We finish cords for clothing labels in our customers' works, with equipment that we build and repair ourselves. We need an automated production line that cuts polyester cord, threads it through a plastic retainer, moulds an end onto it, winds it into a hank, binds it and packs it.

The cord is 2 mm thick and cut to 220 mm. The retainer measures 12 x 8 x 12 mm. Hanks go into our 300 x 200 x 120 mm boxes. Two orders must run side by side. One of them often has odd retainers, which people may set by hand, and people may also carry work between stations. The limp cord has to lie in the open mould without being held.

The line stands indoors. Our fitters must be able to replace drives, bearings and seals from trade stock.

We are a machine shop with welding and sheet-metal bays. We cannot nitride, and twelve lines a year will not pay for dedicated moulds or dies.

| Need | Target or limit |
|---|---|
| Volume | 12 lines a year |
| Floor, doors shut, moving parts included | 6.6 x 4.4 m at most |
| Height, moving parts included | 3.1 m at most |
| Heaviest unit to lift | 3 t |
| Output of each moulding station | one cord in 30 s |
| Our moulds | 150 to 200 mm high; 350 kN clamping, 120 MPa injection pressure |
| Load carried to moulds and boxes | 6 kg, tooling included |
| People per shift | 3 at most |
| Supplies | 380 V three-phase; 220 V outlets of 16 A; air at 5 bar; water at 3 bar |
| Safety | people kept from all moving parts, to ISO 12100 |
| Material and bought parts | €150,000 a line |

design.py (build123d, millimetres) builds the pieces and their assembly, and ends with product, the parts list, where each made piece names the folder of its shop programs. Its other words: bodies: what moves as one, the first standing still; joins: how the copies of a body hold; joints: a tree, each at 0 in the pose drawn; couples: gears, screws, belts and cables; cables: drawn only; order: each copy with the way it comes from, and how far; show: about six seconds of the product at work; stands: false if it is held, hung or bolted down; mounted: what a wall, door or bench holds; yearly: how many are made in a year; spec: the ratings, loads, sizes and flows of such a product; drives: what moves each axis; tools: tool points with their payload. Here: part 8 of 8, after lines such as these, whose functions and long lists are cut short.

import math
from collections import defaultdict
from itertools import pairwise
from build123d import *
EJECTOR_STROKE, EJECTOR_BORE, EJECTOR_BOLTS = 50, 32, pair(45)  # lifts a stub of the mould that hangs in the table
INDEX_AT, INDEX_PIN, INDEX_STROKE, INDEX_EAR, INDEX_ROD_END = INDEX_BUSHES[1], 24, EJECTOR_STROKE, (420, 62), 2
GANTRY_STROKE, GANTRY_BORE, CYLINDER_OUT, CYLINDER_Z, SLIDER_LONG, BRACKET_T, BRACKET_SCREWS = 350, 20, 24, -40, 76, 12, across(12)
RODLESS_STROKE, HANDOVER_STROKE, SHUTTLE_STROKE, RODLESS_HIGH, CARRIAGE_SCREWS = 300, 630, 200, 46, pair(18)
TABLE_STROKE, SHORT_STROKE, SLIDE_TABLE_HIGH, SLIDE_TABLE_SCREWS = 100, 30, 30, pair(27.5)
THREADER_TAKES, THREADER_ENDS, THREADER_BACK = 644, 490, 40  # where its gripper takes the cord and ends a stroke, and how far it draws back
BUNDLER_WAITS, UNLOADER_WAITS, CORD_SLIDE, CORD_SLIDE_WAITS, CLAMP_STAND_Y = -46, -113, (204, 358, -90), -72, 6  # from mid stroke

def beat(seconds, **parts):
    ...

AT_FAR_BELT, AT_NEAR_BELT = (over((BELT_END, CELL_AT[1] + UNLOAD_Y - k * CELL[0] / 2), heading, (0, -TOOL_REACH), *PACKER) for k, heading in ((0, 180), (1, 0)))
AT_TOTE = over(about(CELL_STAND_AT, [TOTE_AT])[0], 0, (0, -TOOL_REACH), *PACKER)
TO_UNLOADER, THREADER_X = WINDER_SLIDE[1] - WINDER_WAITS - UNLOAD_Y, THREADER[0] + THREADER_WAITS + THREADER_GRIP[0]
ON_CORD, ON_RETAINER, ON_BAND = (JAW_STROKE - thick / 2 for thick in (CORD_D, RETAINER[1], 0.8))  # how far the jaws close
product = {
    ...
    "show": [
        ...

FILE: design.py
        beat(0.3, presses={"index pin": INDEX_STROKE, "ejector": EJECTOR_STROKE}, bench={"transfer reach": TABLE_STROKE, "threader jaw": ON_CORD}, shuttle={"travel": SHUTTLE_STROKE},
             cell={"bundler reach": TABLE_STROKE}, packer=AT_NEAR_BELT),
        beat(0.2, presses={"ejector": 0}, bench={"transfer jaw": 0, "transfer reach": 0}, cell={"bundler jaw": ON_BAND}, packer={"lift": 88}),
        beat(0.3, bench={"threader travel": THREADER_ENDS - THREADER_X}, cell={"bundler jaw": 0, "cord clamp jaw": 0}, packer={"hank jaw": ON_RETAINER}),
        beat(0.2, bench={"threader jaw": 0, "threader travel": THREADER_ENDS + THREADER_BACK - THREADER_X}, cell={"bundler reach": 0, "cord clamp reach": 0}, packer={"lift": 115}),
        beat(0.3, bench={"threader jaw": ON_CORD, "threader travel": THREADER_ENDS - THREADER_X}, cell={"shuttle travel": TO_UNLOADER}, packer=AT_TOTE),
        beat(0.3, bench={"handover jaw": ON_CORD, "threader jaw": 0, "placer jaw": 0, "placer reach": 0}, cell={"unloader reach": TABLE_STROKE, "unloader jaw": ON_RETAINER}, packer={"lift": -30}),
        beat(0.6, presses={"clamp": 0}, bench={"handover travel": HANDOVER_STROKE, "transfer travel": 0, "threader travel": 0}, cell={"unloader reach": 0}, packer={"hank jaw": 0}),
        beat(0.4, loader={"lift": -4, "middle jaw": ON_RETAINER, "inner reach": SHORT_STROKE, "inner jaw": ON_CORD},
             cell={"unloader travel": GANTRY_STROKE / 2 - UNLOADER_WAITS, "unloader jaw": 0, "cord clamp travel": 0, "belt drive": -720}, packer={"lift": 115}),
    ],
}
